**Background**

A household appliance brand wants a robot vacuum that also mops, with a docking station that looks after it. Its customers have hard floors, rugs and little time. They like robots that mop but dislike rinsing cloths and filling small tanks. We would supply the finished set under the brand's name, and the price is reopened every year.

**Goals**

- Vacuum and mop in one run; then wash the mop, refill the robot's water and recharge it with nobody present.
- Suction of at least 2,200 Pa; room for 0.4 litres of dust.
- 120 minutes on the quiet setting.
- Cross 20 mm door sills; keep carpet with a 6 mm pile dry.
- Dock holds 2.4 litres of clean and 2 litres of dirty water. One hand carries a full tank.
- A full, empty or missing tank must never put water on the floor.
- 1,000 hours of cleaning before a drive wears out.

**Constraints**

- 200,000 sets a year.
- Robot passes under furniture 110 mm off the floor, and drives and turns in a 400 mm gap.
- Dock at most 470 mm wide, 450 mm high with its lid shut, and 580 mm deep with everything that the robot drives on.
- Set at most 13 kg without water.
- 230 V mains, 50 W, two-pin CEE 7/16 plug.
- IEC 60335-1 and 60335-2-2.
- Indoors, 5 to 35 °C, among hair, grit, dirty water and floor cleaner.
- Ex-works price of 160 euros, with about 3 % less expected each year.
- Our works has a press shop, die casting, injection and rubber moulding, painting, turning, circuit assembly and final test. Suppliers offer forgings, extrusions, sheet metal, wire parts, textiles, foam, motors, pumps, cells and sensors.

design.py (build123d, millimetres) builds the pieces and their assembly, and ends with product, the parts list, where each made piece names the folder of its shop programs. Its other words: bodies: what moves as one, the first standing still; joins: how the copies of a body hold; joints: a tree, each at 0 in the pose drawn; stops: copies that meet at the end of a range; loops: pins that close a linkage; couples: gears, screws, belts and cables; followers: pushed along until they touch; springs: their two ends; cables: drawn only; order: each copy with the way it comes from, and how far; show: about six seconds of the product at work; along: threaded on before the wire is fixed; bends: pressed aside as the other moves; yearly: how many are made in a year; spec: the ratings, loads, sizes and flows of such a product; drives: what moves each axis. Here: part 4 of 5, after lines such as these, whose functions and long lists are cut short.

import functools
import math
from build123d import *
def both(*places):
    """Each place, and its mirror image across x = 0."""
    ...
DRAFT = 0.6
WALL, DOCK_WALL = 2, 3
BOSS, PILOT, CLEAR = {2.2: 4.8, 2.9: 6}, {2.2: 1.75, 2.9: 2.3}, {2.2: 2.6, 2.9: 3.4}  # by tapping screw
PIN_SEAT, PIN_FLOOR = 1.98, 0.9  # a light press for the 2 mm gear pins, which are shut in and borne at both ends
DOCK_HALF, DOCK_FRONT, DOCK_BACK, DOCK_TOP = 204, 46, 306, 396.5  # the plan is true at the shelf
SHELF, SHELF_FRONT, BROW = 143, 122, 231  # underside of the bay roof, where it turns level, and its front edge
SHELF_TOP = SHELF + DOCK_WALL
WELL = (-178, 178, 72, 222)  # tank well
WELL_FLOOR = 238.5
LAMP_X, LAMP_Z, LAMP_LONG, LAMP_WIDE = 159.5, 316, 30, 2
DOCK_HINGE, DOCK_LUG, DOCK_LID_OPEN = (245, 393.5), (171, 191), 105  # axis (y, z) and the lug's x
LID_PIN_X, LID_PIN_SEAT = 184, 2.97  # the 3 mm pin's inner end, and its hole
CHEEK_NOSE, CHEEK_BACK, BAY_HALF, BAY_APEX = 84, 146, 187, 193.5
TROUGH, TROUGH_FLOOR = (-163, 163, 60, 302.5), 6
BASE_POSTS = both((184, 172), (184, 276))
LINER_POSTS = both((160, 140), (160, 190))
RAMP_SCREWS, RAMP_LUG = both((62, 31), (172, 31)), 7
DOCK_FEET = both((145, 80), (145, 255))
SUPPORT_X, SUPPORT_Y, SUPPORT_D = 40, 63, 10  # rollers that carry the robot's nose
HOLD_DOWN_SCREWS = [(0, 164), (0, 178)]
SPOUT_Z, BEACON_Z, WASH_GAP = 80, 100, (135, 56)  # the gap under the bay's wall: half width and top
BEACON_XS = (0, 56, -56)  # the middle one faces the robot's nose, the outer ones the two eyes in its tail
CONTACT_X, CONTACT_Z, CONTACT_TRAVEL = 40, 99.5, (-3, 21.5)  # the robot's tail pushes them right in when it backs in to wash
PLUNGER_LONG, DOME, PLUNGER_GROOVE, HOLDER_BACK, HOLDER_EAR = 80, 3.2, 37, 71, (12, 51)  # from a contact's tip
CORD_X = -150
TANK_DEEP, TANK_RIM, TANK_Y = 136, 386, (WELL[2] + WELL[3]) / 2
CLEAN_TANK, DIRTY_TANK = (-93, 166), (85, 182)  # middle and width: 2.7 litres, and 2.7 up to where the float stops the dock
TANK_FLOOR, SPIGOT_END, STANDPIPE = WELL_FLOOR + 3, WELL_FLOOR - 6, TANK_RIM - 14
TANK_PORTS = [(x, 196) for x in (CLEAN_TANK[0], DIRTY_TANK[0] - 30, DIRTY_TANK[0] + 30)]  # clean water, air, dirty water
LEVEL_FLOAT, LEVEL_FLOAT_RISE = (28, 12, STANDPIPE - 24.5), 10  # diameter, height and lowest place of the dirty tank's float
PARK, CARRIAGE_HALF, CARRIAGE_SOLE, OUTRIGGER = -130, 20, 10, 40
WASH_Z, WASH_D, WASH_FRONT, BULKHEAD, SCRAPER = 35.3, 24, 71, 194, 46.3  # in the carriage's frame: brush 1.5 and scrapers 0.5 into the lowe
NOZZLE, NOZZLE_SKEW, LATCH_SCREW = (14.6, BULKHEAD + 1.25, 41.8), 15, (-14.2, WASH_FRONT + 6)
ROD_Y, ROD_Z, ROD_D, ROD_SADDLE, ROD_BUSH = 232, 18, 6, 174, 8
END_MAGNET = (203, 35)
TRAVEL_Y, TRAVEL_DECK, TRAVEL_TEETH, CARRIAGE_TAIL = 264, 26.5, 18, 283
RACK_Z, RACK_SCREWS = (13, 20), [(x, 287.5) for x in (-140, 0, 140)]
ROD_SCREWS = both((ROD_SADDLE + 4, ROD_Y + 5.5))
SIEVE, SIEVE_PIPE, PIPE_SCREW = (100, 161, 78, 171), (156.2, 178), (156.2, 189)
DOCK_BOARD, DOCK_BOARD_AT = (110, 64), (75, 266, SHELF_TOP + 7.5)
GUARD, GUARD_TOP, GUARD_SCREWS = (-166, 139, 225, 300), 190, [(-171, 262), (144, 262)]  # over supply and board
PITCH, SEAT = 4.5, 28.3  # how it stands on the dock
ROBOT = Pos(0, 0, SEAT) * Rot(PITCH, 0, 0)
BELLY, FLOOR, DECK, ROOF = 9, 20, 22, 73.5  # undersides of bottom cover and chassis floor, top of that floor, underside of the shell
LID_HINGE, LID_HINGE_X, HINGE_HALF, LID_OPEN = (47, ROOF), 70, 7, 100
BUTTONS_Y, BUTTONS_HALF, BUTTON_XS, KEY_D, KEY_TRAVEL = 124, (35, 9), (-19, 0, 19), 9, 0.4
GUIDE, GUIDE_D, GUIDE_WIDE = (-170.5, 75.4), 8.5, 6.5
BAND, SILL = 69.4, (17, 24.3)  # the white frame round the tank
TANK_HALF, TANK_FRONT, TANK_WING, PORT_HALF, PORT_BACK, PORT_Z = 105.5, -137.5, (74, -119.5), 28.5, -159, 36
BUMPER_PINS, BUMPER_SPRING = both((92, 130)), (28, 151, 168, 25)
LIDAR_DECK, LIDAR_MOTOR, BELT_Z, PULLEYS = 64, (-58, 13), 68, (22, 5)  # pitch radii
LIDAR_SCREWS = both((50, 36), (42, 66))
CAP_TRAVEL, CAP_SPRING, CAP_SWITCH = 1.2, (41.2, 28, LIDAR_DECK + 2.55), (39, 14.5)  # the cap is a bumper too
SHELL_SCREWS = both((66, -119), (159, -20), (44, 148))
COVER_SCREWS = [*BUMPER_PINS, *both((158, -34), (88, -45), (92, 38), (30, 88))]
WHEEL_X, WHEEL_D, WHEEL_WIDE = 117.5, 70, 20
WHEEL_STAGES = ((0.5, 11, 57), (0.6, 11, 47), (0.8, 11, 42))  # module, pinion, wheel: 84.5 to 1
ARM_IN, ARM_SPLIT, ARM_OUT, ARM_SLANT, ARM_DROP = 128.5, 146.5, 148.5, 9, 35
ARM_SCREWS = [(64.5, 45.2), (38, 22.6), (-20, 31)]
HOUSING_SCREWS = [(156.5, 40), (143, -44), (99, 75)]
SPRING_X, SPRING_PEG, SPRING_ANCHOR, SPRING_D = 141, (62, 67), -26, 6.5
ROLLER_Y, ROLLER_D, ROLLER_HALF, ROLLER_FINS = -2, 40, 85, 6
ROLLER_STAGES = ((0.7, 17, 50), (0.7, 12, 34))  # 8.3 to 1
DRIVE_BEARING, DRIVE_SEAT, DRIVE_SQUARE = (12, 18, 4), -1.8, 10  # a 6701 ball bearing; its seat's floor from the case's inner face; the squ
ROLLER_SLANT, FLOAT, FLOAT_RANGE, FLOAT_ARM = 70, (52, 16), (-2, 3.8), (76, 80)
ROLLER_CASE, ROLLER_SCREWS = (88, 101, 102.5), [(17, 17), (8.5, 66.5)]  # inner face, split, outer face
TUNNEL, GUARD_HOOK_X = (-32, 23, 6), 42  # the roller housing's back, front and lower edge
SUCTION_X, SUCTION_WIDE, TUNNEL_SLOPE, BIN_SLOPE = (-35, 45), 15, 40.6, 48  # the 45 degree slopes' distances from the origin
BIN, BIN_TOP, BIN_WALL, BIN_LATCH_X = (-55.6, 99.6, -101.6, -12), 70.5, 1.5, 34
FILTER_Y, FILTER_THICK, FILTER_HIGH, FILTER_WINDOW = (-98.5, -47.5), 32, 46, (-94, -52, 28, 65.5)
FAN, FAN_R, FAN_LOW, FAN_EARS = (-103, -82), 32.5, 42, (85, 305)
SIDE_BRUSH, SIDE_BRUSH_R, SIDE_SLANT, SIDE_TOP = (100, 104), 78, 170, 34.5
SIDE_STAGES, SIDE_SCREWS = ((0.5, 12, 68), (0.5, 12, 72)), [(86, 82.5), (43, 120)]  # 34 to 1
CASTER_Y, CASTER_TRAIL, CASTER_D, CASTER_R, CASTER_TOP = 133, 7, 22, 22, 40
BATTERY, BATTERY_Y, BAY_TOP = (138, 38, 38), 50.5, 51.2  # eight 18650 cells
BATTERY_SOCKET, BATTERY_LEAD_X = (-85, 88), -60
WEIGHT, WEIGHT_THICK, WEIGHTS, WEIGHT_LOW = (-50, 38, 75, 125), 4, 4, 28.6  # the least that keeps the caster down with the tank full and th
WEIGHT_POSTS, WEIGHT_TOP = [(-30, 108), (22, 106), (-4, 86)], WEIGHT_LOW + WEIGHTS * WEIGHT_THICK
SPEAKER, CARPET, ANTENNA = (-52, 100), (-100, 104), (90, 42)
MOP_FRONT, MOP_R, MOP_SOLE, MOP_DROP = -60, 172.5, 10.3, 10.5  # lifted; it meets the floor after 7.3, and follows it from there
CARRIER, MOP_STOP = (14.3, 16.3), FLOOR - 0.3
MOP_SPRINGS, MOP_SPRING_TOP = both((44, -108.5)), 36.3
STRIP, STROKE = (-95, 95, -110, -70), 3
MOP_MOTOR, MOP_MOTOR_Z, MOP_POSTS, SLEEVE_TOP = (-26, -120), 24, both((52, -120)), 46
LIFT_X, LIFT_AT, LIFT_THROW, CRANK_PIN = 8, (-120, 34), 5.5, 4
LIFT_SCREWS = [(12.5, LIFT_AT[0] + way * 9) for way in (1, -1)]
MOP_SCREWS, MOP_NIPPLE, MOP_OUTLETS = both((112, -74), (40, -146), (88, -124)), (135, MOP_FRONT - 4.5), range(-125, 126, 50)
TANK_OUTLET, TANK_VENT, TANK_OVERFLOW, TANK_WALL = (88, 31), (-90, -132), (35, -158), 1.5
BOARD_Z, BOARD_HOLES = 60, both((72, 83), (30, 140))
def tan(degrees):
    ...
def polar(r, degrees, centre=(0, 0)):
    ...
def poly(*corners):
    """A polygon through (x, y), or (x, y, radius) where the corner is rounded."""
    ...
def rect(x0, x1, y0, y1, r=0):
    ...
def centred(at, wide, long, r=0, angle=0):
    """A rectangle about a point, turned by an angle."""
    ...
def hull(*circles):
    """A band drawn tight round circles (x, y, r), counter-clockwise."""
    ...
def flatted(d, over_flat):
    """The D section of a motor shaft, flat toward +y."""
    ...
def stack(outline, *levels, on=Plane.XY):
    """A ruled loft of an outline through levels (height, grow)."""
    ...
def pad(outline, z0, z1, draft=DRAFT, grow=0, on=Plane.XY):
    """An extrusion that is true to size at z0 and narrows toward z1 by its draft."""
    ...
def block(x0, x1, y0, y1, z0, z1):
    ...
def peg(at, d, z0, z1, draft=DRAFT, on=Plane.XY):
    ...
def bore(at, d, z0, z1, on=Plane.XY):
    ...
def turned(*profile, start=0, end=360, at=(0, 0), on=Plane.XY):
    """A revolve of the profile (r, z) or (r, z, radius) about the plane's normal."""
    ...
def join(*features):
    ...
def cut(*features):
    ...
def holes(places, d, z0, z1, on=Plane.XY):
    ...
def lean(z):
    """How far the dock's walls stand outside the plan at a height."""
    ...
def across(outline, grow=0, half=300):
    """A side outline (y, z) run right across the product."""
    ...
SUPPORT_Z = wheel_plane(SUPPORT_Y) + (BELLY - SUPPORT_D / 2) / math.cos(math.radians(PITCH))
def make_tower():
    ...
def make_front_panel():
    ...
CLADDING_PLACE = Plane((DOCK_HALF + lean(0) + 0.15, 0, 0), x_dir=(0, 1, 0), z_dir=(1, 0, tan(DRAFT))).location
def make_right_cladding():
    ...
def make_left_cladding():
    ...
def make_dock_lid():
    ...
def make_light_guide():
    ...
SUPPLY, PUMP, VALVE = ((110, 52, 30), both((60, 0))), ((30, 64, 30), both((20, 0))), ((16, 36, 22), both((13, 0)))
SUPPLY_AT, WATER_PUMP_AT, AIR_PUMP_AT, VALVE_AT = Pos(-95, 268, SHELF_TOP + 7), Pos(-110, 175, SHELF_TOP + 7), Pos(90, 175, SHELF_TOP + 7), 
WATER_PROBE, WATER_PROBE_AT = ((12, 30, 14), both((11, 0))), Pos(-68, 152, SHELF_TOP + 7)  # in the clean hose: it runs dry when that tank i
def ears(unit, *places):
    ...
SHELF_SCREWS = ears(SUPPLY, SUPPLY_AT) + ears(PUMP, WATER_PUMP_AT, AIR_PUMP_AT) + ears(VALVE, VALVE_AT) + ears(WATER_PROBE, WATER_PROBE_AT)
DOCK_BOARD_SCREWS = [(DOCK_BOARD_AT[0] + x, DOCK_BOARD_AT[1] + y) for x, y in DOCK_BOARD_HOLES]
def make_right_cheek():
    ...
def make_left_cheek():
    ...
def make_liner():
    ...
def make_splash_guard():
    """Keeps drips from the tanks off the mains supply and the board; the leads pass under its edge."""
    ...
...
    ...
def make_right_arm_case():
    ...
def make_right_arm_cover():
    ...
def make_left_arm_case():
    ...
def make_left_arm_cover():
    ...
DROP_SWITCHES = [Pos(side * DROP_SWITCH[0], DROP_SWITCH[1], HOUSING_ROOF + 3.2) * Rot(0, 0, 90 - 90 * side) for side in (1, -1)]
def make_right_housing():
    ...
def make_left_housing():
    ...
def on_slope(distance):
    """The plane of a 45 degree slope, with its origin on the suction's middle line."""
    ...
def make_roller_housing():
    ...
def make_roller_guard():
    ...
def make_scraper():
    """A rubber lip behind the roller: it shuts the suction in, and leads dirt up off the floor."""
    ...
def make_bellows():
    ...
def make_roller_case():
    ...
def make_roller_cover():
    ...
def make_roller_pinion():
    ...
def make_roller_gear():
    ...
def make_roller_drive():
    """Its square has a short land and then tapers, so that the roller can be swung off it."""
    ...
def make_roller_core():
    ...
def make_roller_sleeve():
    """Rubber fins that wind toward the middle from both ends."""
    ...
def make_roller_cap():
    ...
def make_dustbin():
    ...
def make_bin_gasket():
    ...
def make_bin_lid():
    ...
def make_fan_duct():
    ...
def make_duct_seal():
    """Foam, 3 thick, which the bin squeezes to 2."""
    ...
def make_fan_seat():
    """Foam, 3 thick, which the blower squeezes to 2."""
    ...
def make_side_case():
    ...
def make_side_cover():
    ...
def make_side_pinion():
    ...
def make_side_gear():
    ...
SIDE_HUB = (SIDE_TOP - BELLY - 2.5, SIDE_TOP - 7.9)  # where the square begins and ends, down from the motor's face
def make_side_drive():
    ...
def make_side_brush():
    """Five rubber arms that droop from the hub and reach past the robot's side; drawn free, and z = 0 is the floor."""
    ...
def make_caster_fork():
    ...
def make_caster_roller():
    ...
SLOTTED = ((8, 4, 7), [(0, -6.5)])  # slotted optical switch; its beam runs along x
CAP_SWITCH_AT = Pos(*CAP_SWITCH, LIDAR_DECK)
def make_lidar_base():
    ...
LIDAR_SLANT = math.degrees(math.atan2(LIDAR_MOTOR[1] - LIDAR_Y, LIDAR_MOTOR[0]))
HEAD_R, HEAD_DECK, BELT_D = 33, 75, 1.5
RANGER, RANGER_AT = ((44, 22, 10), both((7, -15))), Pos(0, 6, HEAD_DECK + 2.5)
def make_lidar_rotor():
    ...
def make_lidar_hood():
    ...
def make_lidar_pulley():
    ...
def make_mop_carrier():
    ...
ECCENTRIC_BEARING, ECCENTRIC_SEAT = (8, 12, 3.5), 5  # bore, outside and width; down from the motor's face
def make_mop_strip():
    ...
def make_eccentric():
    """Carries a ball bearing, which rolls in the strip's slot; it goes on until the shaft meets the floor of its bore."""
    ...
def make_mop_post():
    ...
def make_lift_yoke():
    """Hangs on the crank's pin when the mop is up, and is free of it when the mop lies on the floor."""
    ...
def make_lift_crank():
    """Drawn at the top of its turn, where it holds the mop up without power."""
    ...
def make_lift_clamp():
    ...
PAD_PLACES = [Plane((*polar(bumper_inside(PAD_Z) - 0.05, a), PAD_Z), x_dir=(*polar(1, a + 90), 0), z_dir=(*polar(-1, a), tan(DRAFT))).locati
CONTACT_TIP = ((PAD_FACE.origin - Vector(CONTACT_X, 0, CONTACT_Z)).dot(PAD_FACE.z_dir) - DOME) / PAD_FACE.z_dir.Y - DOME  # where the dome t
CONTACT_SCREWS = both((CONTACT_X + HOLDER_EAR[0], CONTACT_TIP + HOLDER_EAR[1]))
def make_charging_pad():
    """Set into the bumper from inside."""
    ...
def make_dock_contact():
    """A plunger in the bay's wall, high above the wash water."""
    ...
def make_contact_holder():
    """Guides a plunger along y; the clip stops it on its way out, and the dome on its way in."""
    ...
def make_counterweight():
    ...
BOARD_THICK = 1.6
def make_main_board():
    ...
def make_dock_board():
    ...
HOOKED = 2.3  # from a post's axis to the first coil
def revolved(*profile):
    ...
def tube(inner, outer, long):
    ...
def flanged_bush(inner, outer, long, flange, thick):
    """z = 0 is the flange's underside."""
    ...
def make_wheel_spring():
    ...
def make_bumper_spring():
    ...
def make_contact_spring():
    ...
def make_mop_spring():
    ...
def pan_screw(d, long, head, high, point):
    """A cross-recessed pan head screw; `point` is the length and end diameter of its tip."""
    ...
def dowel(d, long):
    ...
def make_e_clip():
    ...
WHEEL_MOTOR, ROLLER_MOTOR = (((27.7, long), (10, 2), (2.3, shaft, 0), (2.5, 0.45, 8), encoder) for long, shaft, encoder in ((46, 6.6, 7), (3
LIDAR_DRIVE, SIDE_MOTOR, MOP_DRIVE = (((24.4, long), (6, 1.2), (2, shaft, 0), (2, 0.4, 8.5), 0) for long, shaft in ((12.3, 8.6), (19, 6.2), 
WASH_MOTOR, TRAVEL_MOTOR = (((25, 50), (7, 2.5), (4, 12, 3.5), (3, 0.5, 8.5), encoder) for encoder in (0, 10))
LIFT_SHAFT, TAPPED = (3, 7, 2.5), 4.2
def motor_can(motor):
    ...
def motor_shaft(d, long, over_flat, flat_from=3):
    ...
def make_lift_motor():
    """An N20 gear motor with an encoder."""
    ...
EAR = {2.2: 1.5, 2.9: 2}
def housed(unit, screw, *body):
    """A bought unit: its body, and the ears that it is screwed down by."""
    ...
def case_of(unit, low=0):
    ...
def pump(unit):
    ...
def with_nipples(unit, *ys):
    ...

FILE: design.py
def make_flood_probe():
    return housed(POTTED, 2.2, case_of(POTTED, -13), [bore((0, y), 2, -13, -28) for y in (2.5, -2.5)])


def make_float_cage():
    """Caps the air standpipe with a membrane, and holds the float captive."""
    low, pipe = LEVEL_FLOAT[2] - STANDPIPE, 8.2 - (STANDPIPE - TANK_FLOOR - 1) * tan(DRAFT) - 0.03
    high = low + LEVEL_FLOAT[1] + LEVEL_FLOAT_RISE
    return revolved((pipe, 0), (pipe + 8 * tan(DRAFT), -8), (7.3, -9), (7.3, low - 1.5), (11, low - 1.5), (11, low), (8.5, low), (8.5, high), (11, high), (11, 1.5), (0, 1.5), (0, 0))


def make_tank_switch():
    with BuildPart() as switch:
        join(pad(centred(ORIGIN, 20, 10, 1), 0, 4, 0))
    return switch.part


def make_sensor():
    wide, _, high = SENSOR[0]
    return housed(SENSOR, 2.2, case_of(SENSOR), [bore((y, high / 2), 5, 0, wide / 2 + 1, Plane.YZ) for y in (4, -4)])


def make_cap_switch():
    wide, long, high = SLOTTED[0]
    return housed(SLOTTED, 2.2, case_of(SLOTTED).cut(block(-1.1, 1.1, -long, long, 2, high)))


def make_ranger():
    _, long, high = RANGER[0]
    return housed(RANGER, 2.2, case_of(RANGER), [bore((x, high / 2), 7, 0, -long / 2 - 6, Plane.XZ) for x in (15, -15)])


FAN_TOP, FAN_OUTLET = FAN_LOW + 18, 170


def make_blower():
    snout = Rot(0, 0, FAN_OUTLET) * block(0, FAN_R + 1.5, -4, 20, FAN_LOW, FAN_TOP)
    with BuildPart() as blower:
        join(turned((0, FAN_LOW), (FAN_R, FAN_LOW, 2), (FAN_R, FAN_TOP, 2), (18, FAN_TOP), (17, FAN_TOP + 9, 2), (0, FAN_TOP + 9)), snout)
        join([pad(hull((*polar(FAN_R + 5, a), 3.8), (*polar(FAN_R - 4, a), 5)), FAN_LOW, FAN_LOW + EAR[2.9], 0) for a in FAN_EARS])
        cut(bore(ORIGIN, 2 * FAN_R - 4, FAN_LOW + 2, FAN_TOP - 2), bore(ORIGIN, 28, FAN_LOW, FAN_LOW + 2), bore(ORIGIN, 3.04, FAN_LOW, FAN_TOP + 6),
            Rot(0, 0, FAN_OUTLET) * block(0, FAN_R + 2, -2, 18, FAN_LOW + 2, FAN_TOP - 2))
        holes([polar(FAN_R + 5, a) for a in FAN_EARS], CLEAR[2.9], FAN_LOW, FAN_LOW + EAR[2.9])
    return blower.part


def make_impeller():
    with BuildPart() as impeller:
        join(turned((0, FAN_TOP - 9), (4, FAN_TOP - 9), (8, FAN_TOP - 4), (26, FAN_TOP - 4), (26, FAN_TOP - 3), (1.5, FAN_TOP - 3), (1.5, FAN_TOP + 5.9), (0, FAN_TOP + 5.9)))
        join([pad(centred(polar(18, a), 17, 1, angle=a + 45), FAN_LOW + 3, FAN_TOP - 3.5, 0) for a in range(0, 360, 40)])
    return impeller.part


def make_battery():
    long, wide, high = BATTERY
    with BuildPart() as pack:
        join(across(rect(-wide / 2, wide / 2, 0, high, 8), half=long / 2))
    return pack.part


def make_filter():
    (y0, y1), high, folds = FILTER_Y, FILTER_HIGH, 44
    pleats = [(FILTER_THICK / 2 + (13 if k % 2 else -13), y0 + 2 + k * (y1 - y0 - 4) / folds) for k in range(folds + 1)]
    with BuildPart() as element:
        join(pad(rect(0, FILTER_THICK, y0, y1, 1.5), 0, high, 0).cut(block(0, FILTER_THICK, y0 + 3, y1 - 3, 3, high - 3)))
        join(pad(poly(*[(x - 2, y) for x, y in pleats], *[(x + 2, y) for x, y in pleats[::-1]]), 2, high - 2, 0))
    return element.part


def make_refill_valve():
    """Its funnel leads the spout in from 4 mm off centre."""
    return revolved((5.8, -4), (6.8, -4), (6.8, 0), (3.8, 0), (3.8, 8.5), (0.6, 14), (0, 14), (0, 13), (2.15, 8), (2.15, 0))


def make_battery_socket():
    with BuildPart() as socket:
        join(block(-5, 5, -3, 3, -5, 7), block(-6.5, 6.5, -4.5, 4.5, 0, 1.2))
    return socket.part


def make_lidar_belt():
    span, (large, small) = math.dist(LIDAR, LIDAR_MOTOR), PULLEYS
    path = hull((0, 0, large), (span, 0, small))().outer_wire()
    with BuildPart() as belt:
        with BuildSketch(Plane(path @ 0, z_dir=path % 0)):
            Circle(BELT_D / 2)
        sweep(path=path)
    return belt.part


def make_wash_brush():
    """Six rows of nylon tufts on a core; z = 0 is the motor's face."""
    front = BULKHEAD + 2.5 - WASH_FRONT
    with BuildPart() as brush:
        join(turned((0, 5.5), (5, 5.5), (5, front - 10), (2, front - 10), (2, front), (0, front)))
        join([pad(centred(ORIGIN, WASH_D - 0.2, 2.4, angle=a), 6.5, front - 11, 0) for a in (0, 60, 120)])
        cut(pad(flatted(4, 3.5), 5, 12.5, 0))
    return brush.part


def make_cord_grip():
    """Moulded on the cord; slides down into the base's notch, under the liner."""
    wall = (DOCK_BACK - 1.9, DOCK_BACK + 0.2)
    with BuildPart() as grip:
        join(pad(u_slot((0, -4.5), 8.9, 0), -wall[0], -wall[1], 0, on=Plane.XZ), [block(-7, 7, y, y + 2, -11, 0) for y in (wall[0] - 2, wall[1])],
             peg((0, -4.5), 8.6, -wall[1], -wall[1] - 14, 3, Plane.XZ))
        cut(bore((0, -4.5), 5, -wall[0] + 3, -wall[1] - 15, Plane.XZ))
    return grip.part


def make_mains_plug():
    """CEE 7/16."""
    body = poly((-17.9, 0, 2), (-13, -6.85, 2), (13, -6.85, 2), (17.9, 0, 2), (13, 6.85, 2), (-13, 6.85, 2))
    with BuildPart() as plug:
        join(stack(body, (0, 0), (19, 0), (34, -1.9)), peg(ORIGIN, 8, 34, 52, 3), [bore(p, 4, 0, -19) for p in both((9.3, 0))])
    return plug.part


def make_antenna():
    with BuildPart() as antenna:
        join(pad(centred(ORIGIN, 8, 30, 1), 0, -0.8, 0))
    return antenna.part


def make_lamp():
    with BuildPart() as lamp:
        join(turned((0, 0), (2.9, 0), (2.9, 1), (2.5, 1), (2.5, 8.6, 2.4), (0, 8.6)), [block(x - 0.25, x + 0.25, -0.25, 0.25, -4, 0) for x in (1.27, -1.27)])
    return lamp.part


# ---------------------------------------------------------------- places

def placed(origin, z, x=None):
    return Plane(origin, x_dir=x, z_dir=z).location


def on_robot(x, y, z):
    return [round(v, 3) for v in (ROBOT * Pos(x, y, z)).position]


def heading(x, y, z, pitch=PITCH):
    """A direction of the robot's frame."""
    return [round(v, 6) for v in (Rot(pitch, 0, 0) * Pos(x, y, z)).position]


def train(origin, toward, axis, stages, on=ROBOT):
    """A place on each shaft of a gear train, from the motor's face to the output."""
    return [on * placed(origin, axis, toward) * Pos(s, 0, 0) for s in spacing(stages)]


SIDES = (1, -1)  # right, left
ARMS = [train((s * ARM_IN, *PIVOT), (0, *polar(-1, ARM_SLANT)), (s, 0, 0), WHEEL_STAGES) for s in SIDES]
WHEELS = [arm[3] * Pos(0, 0, WHEEL_X - ARM_IN) for arm in ARMS]
HUNG = ROBOT * Pos(0, *FLOAT) * Rot(-FLOAT_RANGE[0], 0, 0) * Pos(0, *FLOAT).inverse()  # with no floor under it, the roller hangs on its stops
ROLLER_TRAIN = train((ROLLER_CASE[0], *ROLLER_SHAFTS[0]), (0, *polar(-1, ROLLER_SLANT)), (1, 0, 0), ROLLER_STAGES, HUNG)
ROLLER_AT = ROLLER_TRAIN[2] * Pos(0, 0, -ROLLER_CASE[0])
SIDE_TRAIN = train((*SIDE_SHAFTS[0], SIDE_TOP), (*polar(-1, SIDE_SLANT), 0), (0, 0, -1), SIDE_STAGES)
HEAD_AT, CASTER_AT, FAN_AT = ROBOT * Pos(*LIDAR, 0), ROBOT * Pos(0, CASTER_Y, 0), ROBOT * Pos(*FAN, 0)
CASTER_AXLE = CASTER_AT * placed((0, -CASTER_TRAIL, CASTER_D / 2), (1, 0, 0))
LIDAR_MOTOR_AT = ROBOT * Pos(*LIDAR_MOTOR, LIDAR_DECK - WALL) * Rot(0, 0, LIDAR_SLANT)
MOP_MOTOR_AT = ROBOT * placed((*MOP_MOTOR, MOP_MOTOR_Z), (0, 0, -1), (0, 1, 0))
ECCENTRIC_BEARING_AT = MOP_MOTOR_AT * Pos(-STROKE / 2, 0, ECCENTRIC_SEAT)
LIFT_MOTOR_AT = ROBOT * placed((LIFT_X, *LIFT_AT), (-1, 0, 0), (0, 1, 0))
CARRIAGE_AT = Pos(PARK, 0, 0) * WASH_TILT
WASH_MOTOR_AT = CARRIAGE_AT * placed((0, BULKHEAD + 2.5, WASH_Z), (0, -1, 0), (0, 0, 1))
TRAVEL_MOTOR_AT = placed((PARK, TRAVEL_Y, TRAVEL_DECK), (0, 0, -1), (0, 1, 0))
CONTACTS_AT = [placed((s * CONTACT_X, CONTACT_TIP, CONTACT_Z), (0, 1, 0), (0, 0, -1)) for s in SIDES]
TANKS_AT = [Pos(tank[0], TANK_Y, 0) for tank in (CLEAN_TANK, DIRTY_TANK)]
LATCHES_AT = ([tank * Rot(0, 0, a) * Pos(0, TANK_DEEP / 2 + 3, TANK_RIM) for tank in TANKS_AT for a in (0, 180)]
              + [ROBOT * Pos(BIN_LATCH_X, y, BIN_TOP) * Rot(0, 0, a) for y, a in ((BIN[3] + 3, 0), (BIN[2] - 3, 180))])
CLIPS_AT = [ROBOT * Pos(x, y, SLEEVE_TOP + MOP_DROP) * Rot(0, 0, 270) for x, y in MOP_POSTS] + [place * Pos(0, 0, PLUNGER_GROOVE) for place in CONTACTS_AT]
FILTER_AT = ROBOT * Pos(BIN[0] + BIN_WALL + 0.5, 0, DECK + BIN_WALL) * Rot(0, -DRAFT, 0)
DUCT_SEAL_AT = ROBOT * Pos(DUCT_MOUTH, 0, DECK) * Rot(0, -DRAFT, 0) * Pos(0, 0, -DECK) * Plane.YZ.location
LEFT_CLADDING_PLACE = placed((-CLADDING_PLACE.position.X, 0, 0), (-1, 0, tan(DRAFT)), (0, -1, 0))
SPOUT_AT = placed((0, BAY_APEX + 1.1, SPOUT_Z), (0, 1, 0))
LAMP_AT = placed((LAMP_X, DOCK_FRONT - lean(LAMP_Z) + DOCK_WALL + 9.3, LAMP_Z), (0, -1, 0))
PLUG_AT = placed((-60, DOCK_BACK + 40, 6.85), (-1, 0, 0), (0, 1, 0))
TANK_SWITCH_AT = placed((TANK_PORTS[1][0], WELL[3] + DOCK_WALL + (LEVEL_FLOAT[2] - WELL_FLOOR + DOCK_WALL) * tan(DRAFT), LEVEL_FLOAT[2]), (0, 1, -tan(DRAFT)), (1, 0, 0))
ROD_CLAMPS, WASHER = [(x, y + 0.7) for x, y in ROD_SCREWS], 0.8
DOCK = Location()


def from_above(places, z, on=ROBOT):
    return [on * Pos(x, y, z) for x, y in places]


def from_below(places, z, on=ROBOT):
    return [on * Pos(x, y, z) * HANGING for x, y in places]


def into_motor(place, motor, wall=WALL):
    return [place * Pos(0, s * motor[3][2], wall) for s in SIDES]


FASTENERS = {
    "Stainless screw": {"rack": from_above(RACK_SCREWS, RACK_Z[1], DOCK), "rod": from_above(ROD_CLAMPS, ROD_Z + 2.9 + WASHER, DOCK)},
    "Small stainless screw": {
        "trough sensors": from_above(ears(POTTED, *END_SWITCHES, FLOOD_PROBE_AT), FLOOD_PROBE_AT.position.Z + EAR[2.2], DOCK),
        "pipe": from_above([PIPE_SCREW], TROUGH_FLOOR + 1 + WALL, DOCK),
        "brush latch": from_above([LATCH_SCREW], WASH_Z + 4.2, CARRIAGE_AT),
        "mop": from_below(MOP_SCREWS, MOP_SOLE + WALL + 0.1)},
    "Screw": {
        "contacts": from_below(CONTACT_SCREWS, CONTACT_Z - WALL / 2, DOCK),
        "hold-down": from_above(HOLD_DOWN_SCREWS, SHELF_TOP, DOCK),
        "liner": from_above(BASE_POSTS, SHELF_TOP, DOCK),
        "shelf": from_above(SHELF_SCREWS, SUPPLY_AT.position.Z + EAR[2.9], DOCK) + from_above(DOCK_BOARD_SCREWS, DOCK_BOARD_AT[2] + BOARD_THICK, DOCK),
        "splash guard": from_above(GUARD_SCREWS, SUPPLY_AT.position.Z + WALL, DOCK),
        "tower": from_above(LINER_POSTS, WELL_FLOOR, DOCK),
        "ramp": from_below(RAMP_SCREWS, RAMP_LUG - DOCK_WALL, DOCK),
        "caster": from_above([ORIGIN], CASTER_TOP + 0.3 + WASHER, CASTER_AT),
        "counterweight": from_above(WEIGHT_POSTS, WEIGHT_TOP + WASHER),
        "housings": from_above(both(*HOUSING_SCREWS), PIVOT[1] + WALL),
        "blower": from_above(FAN_SCREWS, FAN_LOW + EAR[2.9]),
        "pump": from_above(ears(MOP_PUMP, MOP_PUMP_AT), MOP_PUMP_AT.position.Z + EAR[2.9]),
        "side drive": from_above(SIDE_SCREWS, SIDE_TOP),
        "board": from_above(BOARD_HOLES, BOARD_Z + BOARD_THICK),
        "lidar": from_above(LIDAR_SCREWS, LIDAR_DECK),
        "shell": from_above(SHELL_SCREWS, SHELL_CUP + WALL),
        "bottom": from_below(COVER_SCREWS, BELLY + 3)},
    "Small screw": {
        "cliff": from_above(ears(CLIFF, *CLIFF_PLACES), CLIFF_PLACES[0].position.Z + EAR[2.2]),
        "right arm": [ROBOT * placed((ARM_OUT - 1.2, *p), (1, 0, 0)) for p in ARM_SCREWS],
        "left arm": [ROBOT * placed((1.2 - ARM_OUT, *p), (-1, 0, 0)) for p in ARM_SCREWS],
        "drop switches": from_above(ears(SWITCH, *DROP_SWITCHES), DROP_SWITCHES[0].position.Z + EAR[2.2]),
        "roller case": [HUNG * placed((ROLLER_CASE[2], *p), (1, 0, 0)) for p in ROLLER_SCREWS],
        "side brush": from_below([SIDE_BRUSH], SIDE_TOP - SIDE_HUB[1] - 1.8),
        "ranger": from_above(ears(RANGER, RANGER_AT), RANGER_AT.position.Z + EAR[2.2], HEAD_AT),
        "cap": from_below(CAP_SCREWS, CAP_SPIGOT - 0.5),
        "cap switch": from_above(ears(SLOTTED, CAP_SWITCH_AT), LIDAR_DECK + EAR[2.2]),
        "lift": from_above(LIFT_SCREWS, LIFT_AT[1] + 5 + WALL),
        "sensors": from_below(SHELL_SENSOR_SCREWS, RECEIVER_AT.position.Z - EAR[2.2]),
        "bumper": from_below(BUMPER_BOSSES, FLANGE[0])},
    "Motor screw": {"right motor": into_motor(ARMS[0][0], WHEEL_MOTOR), "left motor": into_motor(ARMS[1][0], WHEEL_MOTOR), "roller motor": into_motor(ROLLER_TRAIN[0], ROLLER_MOTOR)},
    "Small motor screw": {"side motor": into_motor(SIDE_TRAIN[0], SIDE_MOTOR),
        "lidar motor": into_motor(LIDAR_MOTOR_AT, LIDAR_DRIVE), "mop motor": into_motor(MOP_MOTOR_AT, MOP_DRIVE)},
    "Gear motor screw": {"wash motor": into_motor(WASH_MOTOR_AT, WASH_MOTOR, 2.5), "travel motor": into_motor(TRAVEL_MOTOR_AT, TRAVEL_MOTOR, 2.5)}}

WASHERS = FASTENERS["Stainless screw"]["rod"] + FASTENERS["Screw"]["caster"] + FASTENERS["Screw"]["counterweight"]


def fitted(kind):
    return [place for places in FASTENERS[kind].values() for place in places]


def screws(*groups):
    """The copies' names of those groups of screws."""
    return [f"{kind}-{k}" for kind, sets in FASTENERS.items() for k, group in enumerate([g for g, places in sets.items() for _ in places], 1) if group in groups]


if __name__ == "__main__":
    tank_handle, tank_latch, tank_seat, support_roller, dock_contact = make_tank_handle(), make_tank_latch(), make_tank_seat(), make_support_roller(), make_dock_contact()
    wheel_pinion, first_wheel_gear, second_wheel_gear, axle_gear = make_wheel_pinion(), make_first_wheel_gear(), make_second_wheel_gear(), make_axle_gear()
    wheel_axle, wheel_hub, tyre, wheel_spring, bumper_spring = make_wheel_axle(), make_wheel_hub(), make_tyre(), make_wheel_spring(), make_bumper_spring()
    lid_hinge, bumper_pane, mop_post, charging_pad, e_clip = make_lid_hinge(), make_bumper_pane(), make_mop_post(), make_charging_pad(), make_e_clip()
    wheel_motor, wheel_shaft, axle_bush, gear_pin, lid_pin = motor_can(WHEEL_MOTOR), motor_shaft(*WHEEL_MOTOR[2]), flanged_bush(*AXLE_BUSH), dowel(2, 18), dowel(3, 16)
    switch, cliff_sensor, washer = housed(SWITCH, 2.2, case_of(SWITCH)), housed(CLIFF, 2.2, case_of(CLIFF, -9)), tube(3.7, 11, WASHER)
    contact_holder, contact_spring, counterweight = make_contact_holder(), make_contact_spring(), make_counterweight()
    key, foot, beacon = make_key(), revolved((0, -3), (4.2, -3), (5, 0), (0, 0)), revolved((0, -1), (5, 0), (5, 3.2), (7, 3.2), (7, 9), (0, 9))
    end_switch, rod_bush = housed(POTTED, 2.2, case_of(POTTED, -13)), flanged_bush(ROD_D + 0.06, ROD_BUSH, 4, 12, 1)
    sensor, mop_spring, small_washer = make_sensor(), make_mop_spring(), tube(2.7, 6, 0.5)
    slit_valve = revolved((0.9, 0), (1.62, 0), (1.62, 4), (0, 4), (0, 3.6), (0.9, 3.6))
    magnet = revolved((0, 0), (2.35, 0), (2.5, 0.2), (2.5, 1.8), (2.35, 2), (0, 2))
    screw, small_screw = pan_screw(2.9, 9.5, 5.5, 2.41, (2.32, 0.6)), pan_screw(2.2, 6.5, 4.2, 1.83, (1.76, 0.4))
    motor_screw, small_motor_screw, gear_motor_screw = pan_screw(2.5, 5, 5, 2.1, (0.3, 1.9)), pan_screw(2, 4, 4, 1.6, (0.24, 1.5)), pan_screw(3, 6, 5.6, 2.4, (0.36, 2.3))
    assembly = Compound(children=[
        DOCK * make_base(),  # Base-1
        DOCK * make_ramp(),  # Ramp-1
        DOCK * make_liner(),  # Liner-1
        DOCK * make_right_cheek(),  # Right cheek-1
        DOCK * make_left_cheek(),  # Left cheek-1
        DOCK * make_tower(),  # Tower-1
        DOCK * make_front_panel(),  # Front panel-1
        CLADDING_PLACE * make_right_cladding(),  # Right cladding-1
        LEFT_CLADDING_PLACE * make_left_cladding(),  # Left cladding-1
        DOCK * make_dock_lid(),  # Dock lid-1
        *[placed((s * (LID_PIN_X + 0.2), *DOCK_HINGE), (s, 0, 0)) * lid_pin for s in SIDES],  # Lid pin
        DOCK * make_light_guide(),  # Light guide-1
        LAMP_AT * make_lamp(),  # Lamp-1
        DOCK * make_hold_down(),  # Hold-down-1
        *[Pos(x, y, TROUGH_FLOOR - DOCK_WALL) * foot for x, y in DOCK_FEET],  # Foot
        *[placed((s * SUPPORT_X, SUPPORT_Y, SUPPORT_Z), (1, 0, 0)) * support_roller for s in SIDES],  # Support roller
        *[place * dock_contact for place in CONTACTS_AT],  # Dock contact
        *[place * Pos(0, 0, PLUNGER_GROOVE + 0.65) * contact_spring for place in CONTACTS_AT],  # Contact spring
        *[Pos(s * CONTACT_X, CONTACT_TIP, CONTACT_Z) * Rot(0, 90 - 90 * s, 0) * contact_holder for s in SIDES],  # Contact holder
        SPOUT_AT * make_spout(),  # Spout-1
        SPOUT_AT * revolved((2.5, -2), (6, -2), (6, -0.6), (4.5, -0.6), (4.5, 1.9), (6, 1.9), (5.5, 3.3), (2.5, 3.3)),  # Spout grommet-1
        *[placed((x, BAY_APEX, BEACON_Z), (0, 1, 0)) * beacon for x in BEACON_XS],  # Beacon
        SUPPLY_AT * housed(SUPPLY, 2.9, case_of(SUPPLY)),  # Mains supply-1
        WATER_PUMP_AT * pump(PUMP),  # Water pump-1
        AIR_PUMP_AT * pump(PUMP),  # Air pump-1
        VALVE_AT * with_nipples(VALVE, -12, 0, 12),  # Valve-1
        WATER_PROBE_AT * with_nipples(WATER_PROBE, -9, 9),  # Water probe-1
        Pos(DOCK_BOARD_AT) * make_dock_board(),  # Dock board-1
        DOCK * make_splash_guard(),  # Splash guard-1
        Pos(CORD_X, 0, SHELF) * make_cord_grip(),  # Cord grip-1
        PLUG_AT * make_mains_plug(),  # Mains plug-1
        *[Pos(x, y, WELL_FLOOR) * tank_seat for x, y in TANK_PORTS],  # Tank seat
        TANKS_AT[0] * make_clean_tank(),  # Clean tank-1
        TANKS_AT[1] * make_dirty_tank(),  # Dirty tank-1
        Pos(*TANK_PORTS[0], SPIGOT_END + 1) * tube(5.4, 9.08, 10),  # Check valve-1
        Pos(*TANK_PORTS[1], STANDPIPE) * make_float_cage(),  # Float cage-1
        Pos(*TANK_PORTS[1], LEVEL_FLOAT[2]) * tube(17.6, *LEVEL_FLOAT[:2]),  # Float-1
        TANK_SWITCH_AT * make_tank_switch(),  # Tank switch-1
        TANKS_AT[0] * Pos(0, 0, TANK_RIM + GASKET - GASKET_FREE) * make_clean_gasket(),  # Clean gasket-1
        TANKS_AT[1] * Pos(0, 0, TANK_RIM + GASKET - GASKET_FREE) * make_dirty_gasket(),  # Dirty gasket-1
        TANKS_AT[0] * Pos(0, 0, TANK_RIM + GASKET) * make_clean_lid(),  # Clean lid-1
        TANKS_AT[1] * Pos(0, 0, TANK_RIM + GASKET) * make_dirty_lid(),  # Dirty lid-1
        *[tank * Pos(0, -8, TANK_RIM + GASKET + 2.2) * tank_handle for tank in TANKS_AT],  # Tank handle
        *[place * tank_latch for place in LATCHES_AT],  # Tank latch
        DOCK * make_sieve(),  # Sieve-1
        DOCK * make_suction_pipe(),  # Suction pipe-1
        *[place * end_switch for place in END_SWITCHES],  # End switch
        FLOOD_PROBE_AT * make_flood_probe(),  # Flood probe-1
        DOCK * make_wash_rack(),  # Wash rack-1
        Pos(0, ROD_Y, ROD_Z) * make_guide_rod(),  # Guide rod-1
        CARRIAGE_AT * make_carriage(),  # Carriage-1
        *[CARRIAGE_AT * placed((s * (OUTRIGGER - 0.07), ROD_Y, ROD_Z), (s, 0, 0)) * rod_bush for s in SIDES],  # Rod bush
        *[CARRIAGE_AT * placed((s * (CARRIAGE_HALF - 2.4), *END_MAGNET), (s, 0, 0)) * magnet for s in SIDES],  # Magnet
        CARRIAGE_AT * Pos(0, 0, WASH_Z + 2.2) * make_brush_latch(),  # Brush latch-1
        CARRIAGE_AT * NOZZLE_PLANE.location * make_nozzle(),  # Nozzle-1
        WASH_MOTOR_AT * motor_can(WASH_MOTOR),  # Wash motor-1
        WASH_MOTOR_AT * motor_shaft(*WASH_MOTOR[2]),  # Wash motor shaft-1
        WASH_MOTOR_AT * make_wash_brush(),  # Wash brush-1
        TRAVEL_MOTOR_AT * motor_can(TRAVEL_MOTOR),  # Travel motor-1
        TRAVEL_MOTOR_AT * Rot(0, 0, -90) * motor_shaft(*TRAVEL_MOTOR[2]),  # Travel motor shaft-1
        Pos(PARK, TRAVEL_Y, RACK_Z[0]) * make_wash_pinion(),  # Wash pinion-1

        ROBOT * make_chassis(),  # Chassis-1
        ROBOT * make_bottom_cover(),  # Bottom cover-1
        ROBOT * make_upper_shell(),  # Upper shell-1
        ROBOT * make_right_panel(),  # Right panel-1
        ROBOT * make_left_panel(),  # Left panel-1
        ROBOT * make_front_cover(),  # Front cover-1
        ROBOT * make_button_strip(),  # Button strip-1
        *[ROBOT * Pos(x, BUTTONS_Y, 0) * key for x in BUTTON_XS],  # Key
        ROBOT * make_robot_lid(),  # Robot lid-1
        *[ROBOT * placed((s * LID_HINGE_X, *LID_HINGE), (1, 0, 0), (0, 1, 0)) * lid_hinge for s in SIDES],  # Lid hinge
        ROBOT * placed((0, *GUIDE), (1, 0, 0)) * make_guide_roller(),  # Guide roller-1
        ROBOT * placed((-6, *GUIDE), (1, 0, 0)) * dowel(2, 12),  # Short pin-1
        ROBOT * make_bumper(),  # Bumper-1
        ROBOT * make_bumper_window(),  # Bumper window-1
        ROBOT * make_bumper_strip(),  # Bumper strip-1
        *[ROBOT * Rot(0, 0, a) * bumper_pane for a in (90, math.degrees(math.asin(WALL_SENSOR_AT.position.Y / BUMPER_IN)))],  # Bumper pane
        *[ROBOT * placed(at, (0, 1, 0)) * bumper_spring for at in [*both((*BUMPER_SPRING[:2], BUMPER_SPRING[3])), CAP_SPRING]],  # Bumper spring
        ROBOT * make_water_tank(),  # Water tank-1

        ROBOT * make_tank_top(),  # Tank top-1
        ROBOT * make_port_block(),  # Port block-1
        ROBOT * make_tank_catch(),  # Tank catch-1
        ROBOT * placed((0, PORT_FACE, PORT_Z), (0, 1, 0)) * make_refill_valve(),  # Refill valve-1
        ROBOT * placed((TANK_OUTLET[0], TANK_WING[1] + 3.5, TANK_OUTLET[1]), (0, 1, 0)) * slit_valve,  # Outlet valve-1
        ROBOT * Pos(*TANK_OVERFLOW, OVERFLOW_TOP) * HANGING * slit_valve,  # Outlet valve-2
        ROBOT * Pos(*TANK_VENT, BAND - 0.5) * revolved((0, 0), (4, 0), (4, 0.25), (0, 0.25)),  # Vent patch-1
        ROBOT * placed((TANK_OUTLET[0], TANK_WING[1] + 0.2, TANK_OUTLET[1]), (0, 1, 0)) * revolved((2.75, 0), (4.5, 0), (4.5, 2.2), (6, 2.2), (6, 4), (4.5, 5), (4.5, 9), (3.5, 11),
                (2.1, 11), (2.1, 8.2), (2.75, 8.2)),  # Tank socket-1
        ROBOT * MOP_PUMP_AT * pump(MOP_PUMP),  # Mop pump-1
        ROBOT * make_dustbin(),  # Dustbin-1
        ROBOT * Pos(0, 0, BIN_TOP + GASKET - GASKET_FREE) * make_bin_gasket(),  # Bin gasket-1
        ROBOT * Pos(0, 0, BIN_TOP + GASKET) * make_bin_lid(),  # Bin lid-1
        FILTER_AT * make_filter(),  # Filter-1
        ROBOT * make_fan_duct(),  # Fan duct-1
        DUCT_SEAL_AT * make_duct_seal(),  # Duct seal-1
        FAN_AT * Pos(0, 0, FAN_LOW - 2) * make_fan_seat(),  # Fan seat-1
        FAN_AT * make_blower(),  # Blower-1
        FAN_AT * make_impeller(),  # Impeller-1
        ROBOT * Pos(0, BATTERY_Y, BELLY + WALL) * make_battery(),  # Battery-1
        ROBOT * Pos(0, 0, BOARD_Z) * make_main_board(),  # Main board-1
        ROBOT * Pos(*BATTERY_SOCKET, DECK) * make_battery_socket(),  # Battery socket-1
        *[ROBOT * Pos(0, 0, WEIGHT_LOW + k * WEIGHT_THICK) * counterweight for k in range(WEIGHTS)],  # Counterweight
        *[ROBOT * place * charging_pad for place in PAD_PLACES],  # Charging pad
        ROBOT * Pos(*SPEAKER, DECK) * revolved((12, 0), (14, 0), (14, 1.5), (11, 2.6), (6.75, 2.6), (6.75, 5), (0, 5), (0, 1.6), (10, 1.6)),  # Speaker-1
        ROBOT * Pos(*CARPET, DECK + 6) * revolved((0, -17), (8, -17), (8, 0), (9.5, 0), (9.5, 1.5), (0, 1.5)),  # Carpet sensor-1
        *[ROBOT * place * cliff_sensor for place in CLIFF_PLACES],  # Cliff sensor
        ROBOT * Pos(*ANTENNA, ROOF) * make_antenna(),  # Antenna-1
        *[ROBOT * place * sensor for place in [RECEIVER_AT, *TAIL_EYES]],  # Dock transceiver
        ROBOT * WALL_SENSOR_AT * sensor,  # Wall sensor-1
        *[ROBOT * place * switch for place in BUMPER_SWITCHES + DROP_SWITCHES],  # Optical switch

        ROBOT * make_right_housing(),  # Right wheel housing-1
        ROBOT * make_left_housing(),  # Left wheel housing-1
        ROBOT * make_right_arm_case(),  # Right arm case-1
        ROBOT * make_left_arm_case(),  # Left arm case-1
        ROBOT * make_right_arm_cover(),  # Right arm cover-1
        ROBOT * make_left_arm_cover(),  # Left arm cover-1
        *[arm[0] * wheel_motor for arm in ARMS],  # Wheel motor
        *[arm[0] * wheel_shaft for arm in ARMS],  # Wheel motor shaft
        *[arm[0] * wheel_pinion for arm in ARMS],  # Wheel pinion
        *[arm[1] * first_wheel_gear for arm in ARMS],  # First wheel gear
        *[arm[2] * second_wheel_gear for arm in ARMS],  # Second wheel gear
        *[arm[3] * axle_gear for arm in ARMS],  # Axle gear
        *[arm[3] * wheel_axle for arm in ARMS],  # Wheel axle
        *[arm[3] * Pos(0, 0, face) * Rot(flip, 0, 0) * axle_bush for arm in ARMS for face, flip in zip(BUSH_FACES, (180, 0))],  # Axle bush
        *[place * Pos(0, 0, PIN_FLOOR) * gear_pin for arm in ARMS for place in arm[1:3]],  # Gear pin
        *[place * wheel_hub for place in WHEELS],  # Wheel hub
        *[place * tyre for place in WHEELS],  # Tyre
        *[ROBOT * placed((s * SPRING_X, SPRING_ANCHOR + HOOKED, SPRING_PEG[1]), (0, 1, 0)) * wheel_spring for s in SIDES],  # Wheel spring
        CASTER_AT * make_caster_fork(),  # Caster fork-1
        CASTER_AXLE * make_caster_roller(),  # Caster roller-1
        CASTER_AXLE * Pos(0, 0, -12) * dowel(3, 24),  # Caster axle-1

        HUNG * make_roller_housing(),  # Roller housing-1
        HUNG * make_roller_guard(),  # Roller guard-1
        HUNG * Pos(0, 0, TUNNEL[2] - 2.2) * make_scraper(),  # Scraper-1
        HUNG * on_slope(TUNNEL_SLOPE).location * make_bellows(),  # Bellows-1
        HUNG * make_roller_case(),  # Roller case-1
        HUNG * make_roller_cover(),  # Roller cover-1
        ROLLER_TRAIN[0] * motor_can(ROLLER_MOTOR),  # Roller motor-1
        ROLLER_TRAIN[0] * motor_shaft(*ROLLER_MOTOR[2]),  # Roller motor shaft-1
        ROLLER_TRAIN[0] * make_roller_pinion(),  # Roller pinion-1
        ROLLER_TRAIN[1] * make_roller_gear(),  # Roller gear-1
        ROLLER_TRAIN[1] * Pos(0, 0, 0.3) * dowel(2, 14),  # Roller gear pin-1
        ROLLER_TRAIN[2] * make_roller_drive(),  # Roller drive-1
        ROLLER_TRAIN[2] * Pos(0, 0, DRIVE_SEAT) * tube(DRIVE_BEARING[0], 14, DRIVE_BEARING[2]),  # Drive bearing inner-1
        ROLLER_TRAIN[2] * Pos(0, 0, DRIVE_SEAT) * tube(14.1, *DRIVE_BEARING[1:]),  # Drive bearing outer-1
        ROLLER_AT * make_roller_core(),  # Roller core-1
        ROLLER_AT * make_roller_sleeve(),  # Roller sleeve-1
        ROLLER_AT * Pos(0, 0, 0.4 - ROLLER_HALF) * tube(8.6, 16, 5),  # Roller bearing outer-1
        ROLLER_AT * Pos(0, 0, 0.4 - ROLLER_HALF) * tube(5, 8.5, 5),  # Roller bearing inner-1
        HUNG * make_roller_cap(),  # Roller cap-1

        ROBOT * make_side_case(),  # Side case-1
        ROBOT * make_side_cover(),  # Side cover-1
        SIDE_TRAIN[0] * motor_can(SIDE_MOTOR),  # Side motor-1
        SIDE_TRAIN[0] * motor_shaft(*SIDE_MOTOR[2]),  # Side motor shaft-1
        SIDE_TRAIN[0] * make_side_pinion(),  # Side pinion-1
        SIDE_TRAIN[1] * make_side_gear(),  # Side gear-1
        SIDE_TRAIN[1] * Pos(0, 0, 0.4) * dowel(2, 12),  # Short pin-2
        SIDE_TRAIN[2] * make_side_drive(),  # Side drive-1
        ROBOT * Pos(*SIDE_BRUSH, 0) * Rot(0, 0, SIDE_SLANT) * make_side_brush(),  # Side brush-1

        ROBOT * make_lidar_base(),  # Lidar base-1
        ROBOT * make_turret_cap(),  # Turret cap-1
        *[place * Pos(0, 0, -0.5) * small_washer for place in FASTENERS["Small screw"]["cap"]],  # Small washer
        ROBOT * CAP_SWITCH_AT * make_cap_switch(),  # Cap switch-1
        HEAD_AT * Pos(0, 0, LIDAR_DECK + 1) * tube(25, 28.8, 7),  # Lidar bearing inner-1
        HEAD_AT * Pos(0, 0, LIDAR_DECK + 1) * tube(28.9, 37, 7),  # Lidar bearing outer-1
        HEAD_AT * make_lidar_rotor(),  # Lidar rotor-1
        HEAD_AT * make_lidar_hood(),  # Lidar hood-1
        HEAD_AT * RANGER_AT * make_ranger(),  # Ranger-1
        HEAD_AT * Pos(0, 0, LIDAR_DECK) * tube(6, 20, 6.5),  # Coupler stator-1
        HEAD_AT * Pos(0, 0, HEAD_DECK - 4) * tube(6, 20, 2),  # Coupler rotor-1
        LIDAR_MOTOR_AT * motor_can(LIDAR_DRIVE),  # Lidar motor-1
        LIDAR_MOTOR_AT * motor_shaft(*LIDAR_DRIVE[2]),  # Lidar motor shaft-1
        ROBOT * Pos(*LIDAR_MOTOR, 0) * make_lidar_pulley(),  # Lidar pulley-1
        HEAD_AT * Pos(0, 0, BELT_Z) * Rot(0, 0, LIDAR_SLANT) * make_lidar_belt(),  # Lidar belt-1

        ROBOT * make_mop_carrier(),  # Mop carrier-1
        ROBOT * make_mop_plate(),  # Mop plate-1
        ROBOT * Pos(0, 0, MOP_SOLE - CLOTH) * make_mop_cloth(),  # Mop cloth-1
        ROBOT * Pos(0, 0, MOP_SOLE - CLOTH) * make_scrub_pad(),  # Scrub pad-1
        ROBOT * make_mop_manifold(),  # Mop manifold-1
        ROBOT * make_mop_strip(),  # Mop strip-1
        MOP_MOTOR_AT * motor_can(MOP_DRIVE),  # Mop motor-1
        MOP_MOTOR_AT * motor_shaft(*MOP_DRIVE[2]),  # Mop motor shaft-1
        MOP_MOTOR_AT * Rot(0, 0, 90) * make_eccentric(),  # Eccentric-1
        ECCENTRIC_BEARING_AT * tube(ECCENTRIC_BEARING[0], 9.6, ECCENTRIC_BEARING[2]),  # Eccentric bearing inner-1
        ECCENTRIC_BEARING_AT * tube(9.7, *ECCENTRIC_BEARING[1:]),  # Eccentric bearing outer-1
        *[ROBOT * Pos(x, y, CARRIER[1]) * mop_spring for x, y in MOP_SPRINGS],  # Mop spring
        *[ROBOT * Pos(x, y, 0) * mop_post for x, y in MOP_POSTS],  # Mop post
        *[place * e_clip for place in CLIPS_AT],  # E-clip
        ROBOT * make_lift_yoke(),  # Lift yoke-1
        LIFT_MOTOR_AT * make_lift_motor(),  # Lift motor-1
        LIFT_MOTOR_AT * motor_shaft(*LIFT_SHAFT, 1.5),  # Lift motor shaft-1
        LIFT_MOTOR_AT * make_lift_crank(),  # Lift crank-1
        ROBOT * Pos(LIFT_SCREWS[0][0], LIFT_AT[0], LIFT_AT[1] + 5) * make_lift_clamp(),  # Lift clamp-1

        *[place * Pos(0, 0, -WASHER) * washer for place in WASHERS],  # Washer
        *[place * screw for place in fitted("Stainless screw")],  # Stainless screw
        *[place * small_screw for place in fitted("Small stainless screw")],  # Small stainless screw
        *[place * screw for place in fitted("Screw")],  # Screw
        *[place * small_screw for place in fitted("Small screw")],  # Small screw
        *[place * motor_screw for place in fitted("Motor screw")],  # Motor screw
        *[place * small_motor_screw for place in fitted("Small motor screw")],  # Small motor screw
        *[place * gear_motor_screw for place in fitted("Gear motor screw")],  # Gear motor screw
    ])


# ---------------------------------------------------------------- the product

WHITE, BLACK, DARK, GREY, SMOKE = "#e9eaec plastic", "#1d1d1f plastic", "#2c2c2e plastic", "#8b8d92 plastic", "#4a4a50 plastic"
POM, NYLON = "acetal (POM)", "PA6-GF30"
MADE = {
    ("PC-ABS", DARK): "Base, Ramp, Right cheek, Left cheek, Dock lid, Hold-down, Clean lid, Dirty lid, Tank handle, Sieve, Suction pipe, Carriage, Nozzle",
    ("PC-ABS V0", DARK): "Liner, Tower, Splash guard",
    ("PC-ABS V0", BLACK): "Chassis, Bottom cover",
    ("PC-ABS V0", WHITE): "Upper shell",
    ("PC-ABS", WHITE): "Front panel, Right cladding, Left cladding, Right panel, Left panel, Front cover, Robot lid, Lid hinge, Bumper, Turret cap",
    ("PC-ABS", BLACK): "Tank catch, Bumper strip, Right wheel housing, Left wheel housing, Roller housing, Roller guard, Roller case, Roller cover, Roller core, Side case, "
                    "Side cover, Fan duct, Mop carrier, Mop plate, Mop manifold, Mop strip, Port block, Lidar hood, Lift clamp",
    ("ABS", GREY): "Button strip, Key",
    ("PC-ABS", GREY): "Clean tank, Dirty tank, Wheel hub",
    ("PC", GREY): "Dustbin, Bin lid",
    ("PC", "clear"): "Light guide",
    ("PC", SMOKE): "Water tank, Tank top, Bumper window, Bumper pane",
    (NYLON, BLACK): "Right arm case, Left arm case, Right arm cover, Left arm cover, Caster fork, Lidar base, Lidar rotor",
    (POM, WHITE): "Guide roller, Support roller, Wheel pinion, First wheel gear, Second wheel gear, Axle gear, Roller pinion, Roller gear, Roller drive, Side pinion, Side gear, "
                  "Side drive, Lidar pulley, Eccentric, Lift yoke, Lift crank, Wash rack, Wash pinion, Caster roller",
    (POM, BLACK): "Tank latch, Brush latch, Spout, Roller cap, Contact holder",
    ("TPE", "black rubber"): "Tyre, Side brush, Bellows, Tank seat, Scraper",
    ("TPE", "#d9531e rubber"): "Roller sleeve",
    ("foam", "dark grey foam"): "Fan seat, Duct seal, Bin gasket, Clean gasket, Dirty gasket",
    ("fabric", "#9fb4cf fabric"): "Mop cloth, Scrub pad",
    ("cold-heading steel C10C", "nickel"): "Wheel axle, Mop post",
    ("mild steel S235", "zinc steel"): "Counterweight",
    ("stainless steel 304", "stainless steel"): "Guide rod, Bumper spring, Contact spring, Mop spring",
    ("spring steel", "zinc steel"): "Wheel spring",
    ("brass C260", "nickel"): "Charging pad, Dock contact",
    ("FR4", "green"): "Main board, Dock board"}
PIECES = {name: {"folder": name.lower().replace(" ", "_").replace("-", "_"), "material": material, "finish": finish} for (material, finish),
          names in MADE.items() for name in names.split(", ")}
PIECES["Tank catch"]["flexible"] = True


def bought(name, grams, material="ABS", finish=BLACK, **more):
    return {"bought": name, "grams": grams, "material": material, "finish": finish, **more}


def bought_motor(name, rating, grams, motor=None):
    d, pitch, apart = motor[3] if motor else (0, 0, 0)
    shaft, long, _ = motor[2] if motor else LIFT_SHAFT
    threads = {"threads": [{"male": False, "d": d, "pitch": pitch, "from": [0, s * apart, 0], "to": [0, s * apart, -TAPPED]} for s in SIDES]} if motor else {}
    return {name: bought(rating, grams, "steel", "zinc steel", **threads), name + " shaft": bought(rating, round(0.006 * shaft ** 2 * (long + 3), 2), "steel", "steel")}


BLOWER, COUPLER = "brushless blower motor 14.4 V 40 W, 2500 Pa, with driver", "rotary coupler with inductive power, optical data link and index encoder, 5 V"
LEVEL_UNIT = "float unit for a 14 mm pipe: cage with a water-tight ePTFE vent membrane, and ring float with a 2 g NdFeB magnet"
PIECES |= {
    **bought_motor("Wheel motor", "brushed DC motor RS-390, 12 V, 4500 rpm, knurled shaft, with Hall encoder", 104, WHEEL_MOTOR),
    **bought_motor("Roller motor", "brushed DC motor RS-385, 12 V, 9800 rpm, knurled shaft", 74, ROLLER_MOTOR),
    **bought_motor("Side motor", "brushed DC motor RF-320, 12 V, 11000 rpm, knurled shaft", 31, SIDE_MOTOR),
    **bought_motor("Lidar motor", "flat brushed DC motor RF-300, 5 V, 1400 rpm, knurled shaft", 21, LIDAR_DRIVE),
    **bought_motor("Mop motor", "brushed DC motor RF-370, 12 V, 3000 rpm, knurled shaft", 50, MOP_DRIVE),
    **bought_motor("Lift motor", "micro gear motor N20, 12 V, 30 rpm, 0.15 N m, with encoder", 12),
    **bought_motor("Wash motor", "sealed gear motor 25 mm, 20 V, 600 rpm, 0.05 N m", 88, WASH_MOTOR),
    **bought_motor("Travel motor", "sealed gear motor 25 mm, 20 V, 60 rpm, 0.3 N m, with potted encoder", 98, TRAVEL_MOTOR),
    "Blower": bought(BLOWER, 215, "PBT-GF30"), "Impeller": bought(BLOWER, 25, "PBT-GF30", GREY),
    "Coupler stator": bought(COUPLER, 6, "copper", "copper"), "Coupler rotor": bought(COUPLER, 3, "copper", "copper"),
    "Battery": bought("lithium-ion pack 14.4 V 5.2 Ah, 4S2P 18650, with protection and thermistor", 420, "PVC", "#2f5fb3 plastic"),
    "Mains supply": bought("enclosed mains supply 230 V to 20 V 2.5 A, double insulated, with fuse", 210, "PC"),
    "Water pump": bought("diaphragm water pump 20 V 4 W, 0.5 l/min", 95), "Air pump": bought("diaphragm vacuum pump 20 V 6 W, 4 l/min", 100),
    "Mop pump": bought("peristaltic dosing pump 5 V 1 W", 32), "Valve": bought("three-way solenoid valve 20 V 2 W", 28),
    "Ranger": bought("laser triangulation ranging module, class 1, 5 V", 18), "Cliff sensor": bought("infrared cliff sensor 3.3 V", 2),
    "Dock transceiver": bought("infrared transmitter and receiver module 38 kHz, 3.3 V", 3), "Cap switch": bought("slotted optical switch 3.3 V", 0.5), "Wall sensor": bought("infrared wall sensor 3.3 V", 3),
    "Optical switch": bought("reflective optical switch 3.3 V, range 3 mm", 1), "Carpet sensor": bought("ultrasonic carpet sensor 300 kHz, 16 mm, 5 V", 6),
    "Beacon": bought("infrared beacon and receiver module 38 kHz, 3.3 V", 3), "Speaker": bought("voice loudspeaker 28 mm, 8 ohm, 1 W", 5.5, "steel", "zinc steel"),
    "Antenna": bought("self-adhesive Wi-Fi antenna 2.4 GHz, 30 x 8, with U.FL lead", 0.5, "FR4"), "Lamp": {"bought": "LED 5", "finish": "white"},
    "Filter": bought("mini-pleat E11 filter element 51 x 46 x 32, 0.046 m2, with a pre-mesh and a foam face seal", 20, "paper", "white"),
    "Wash brush": bought("tufted nylon brush 24 x 108 on a 4 mm D bore", 17, "PA6", GREY),
    "Lidar belt": bought("soft round drive belt 1.5 mm, endless, 200 long, 40 Shore A", 0.4, "silicone", "black rubber", flexible=True),
    "Refill valve": bought("duckbill valve 7 mm with a funnel mouth", 0.8, "silicone", "black rubber"), "Tank socket": bought("hose socket for a 6 mm spigot", 0.6, "rubber EPDM", "black rubber"),
    "Check valve": bought("barbed check valve cartridge 9 mm, opens at 70 mbar", 0.6, POM, WHITE),
        "Outlet valve": bought("slit valve 3 mm, opens at 20 mbar", 0.05, "silicone", "white"),
    "Vent patch": bought("self-adhesive ePTFE vent patch 8 mm", 0.02, "PET", "white"), "Battery socket": bought("keyed panel socket, 3 poles, 7 A, with lead", 2, "PA6", WHITE),
    "Caster axle": bought("grooved pin ISO 8740, 3 x 24", 1.3, "steel", "zinc steel"),
    "Float cage": bought(LEVEL_UNIT, 4, "PP", WHITE), "Float": bought(LEVEL_UNIT, 4, "PP", WHITE), "Tank switch": bought("self-adhesive potted magnetoresistive switch 3.3 V, on at 0.5 mT and off at 0.35 mT along its 10 mm side", 1.5),
    "End switch": bought("potted Hall switch 3.3 V, IP67", 3), "Flood probe": bought("potted water probe with two stainless electrodes, 3.3 V, IP67", 4),
    "Water probe": bought("in-line water probe with two stainless electrodes, 3.3 V", 7),
    "Rod bush": bought("flanged plain bush 6 x 8 x 4, flange 12, plastic", 0.22, "filled pa6 with solid lubricant", DARK),
    "Spout grommet": bought("rubber grommet for a 9 mm hole, 9 x 5, 2.5 mm panel", 0.4, "rubber EPDM", "black rubber"),
    "Cord grip": bought("strain relief grommet moulded on the mains cord", 2, "rubber", "black rubber"),
    "Mains plug": bought("two-pin mains plug CEE 7/16 on 1.5 m of round cord 2 x 0.75 mm2", 70, "PVC"),
    "Axle bush": bought("flanged plain bush 5 x 7 x 5, flange 11, plastic", 0.22, "filled pa6 with solid lubricant", DARK),
    **{f"Eccentric bearing {ring_name}": bought("sealed stainless miniature ball bearing SMR128-2RS, 8 x 12 x 3.5", 0.5, "stainless steel 420", "stainless steel") for ring_name in ("inner", "outer")},
    **{f"Drive bearing {ring_name}": bought("sealed thin ball bearing 6701-2RS C3, 12 x 18 x 4", grams, "steel", "steel") for ring_name, grams in (("inner", 1.1), ("outer", 2))},
    "Washer": bought("large or penny washer ISO7093 M3.5, 11 x 0.8, stainless A2", 0.5, "stainless steel 304", "stainless steel"),
    **{name: {"bought": size} for name, size in {
        "Roller bearing inner": "BEARING 625", "Roller bearing outer": "BEARING 625", "Lidar bearing inner": "BEARING 6805", "Lidar bearing outer": "BEARING 6805",
        "Lid pin": "ISO2338 3x16", "Short pin": "ISO2338 2x12", "Gear pin": "ISO2338 2x18", "Roller gear pin": "ISO2338 2x14",
        "E-clip": "DIN6799 3.2", "Small washer": "ISO7089 M2.5", "Foot": "FOOT 10x3", "Screw": "TAPPING 2.9x9.5", "Small screw": "TAPPING 2.2x6.5", "Magnet": "MAGNET 5x2",
        "Motor screw": "ISO7045 M2.5x5", "Small motor screw": "ISO7045 M2x4"}.items()},  # the motors' screws have a nylon locking patch
    **{name: {"bought": size + " A2", "material": "stainless steel 304", "finish": "stainless steel"} for name, size in {
        "Stainless screw": "TAPPING 2.9x9.5", "Small stainless screw": "TAPPING 2.2x6.5", "Gear motor screw": "ISO7045 M3x6"}.items()}}


def each(name, *numbers):
    return [f"{name}-{k}" for k in numbers]


def copies(names):
    """Copies from a list in words; a name without a number is the first copy."""
    return [name if name[-1].isdigit() else name + "-1" for name in names.split(", ")]


def joined(how, *pairs):
    return [[*copies(pair), how] for pair in pairs]


def put(what, way=None, travel=60, **more):
    names = what if isinstance(what, list) else [what] if what[0] == "@" else copies(what)
    return {"put": names, **({"from": list(way), "travel": travel} if way else {}), **more}


def group(name, *steps):
    return {"group": name, "steps": list(steps)}
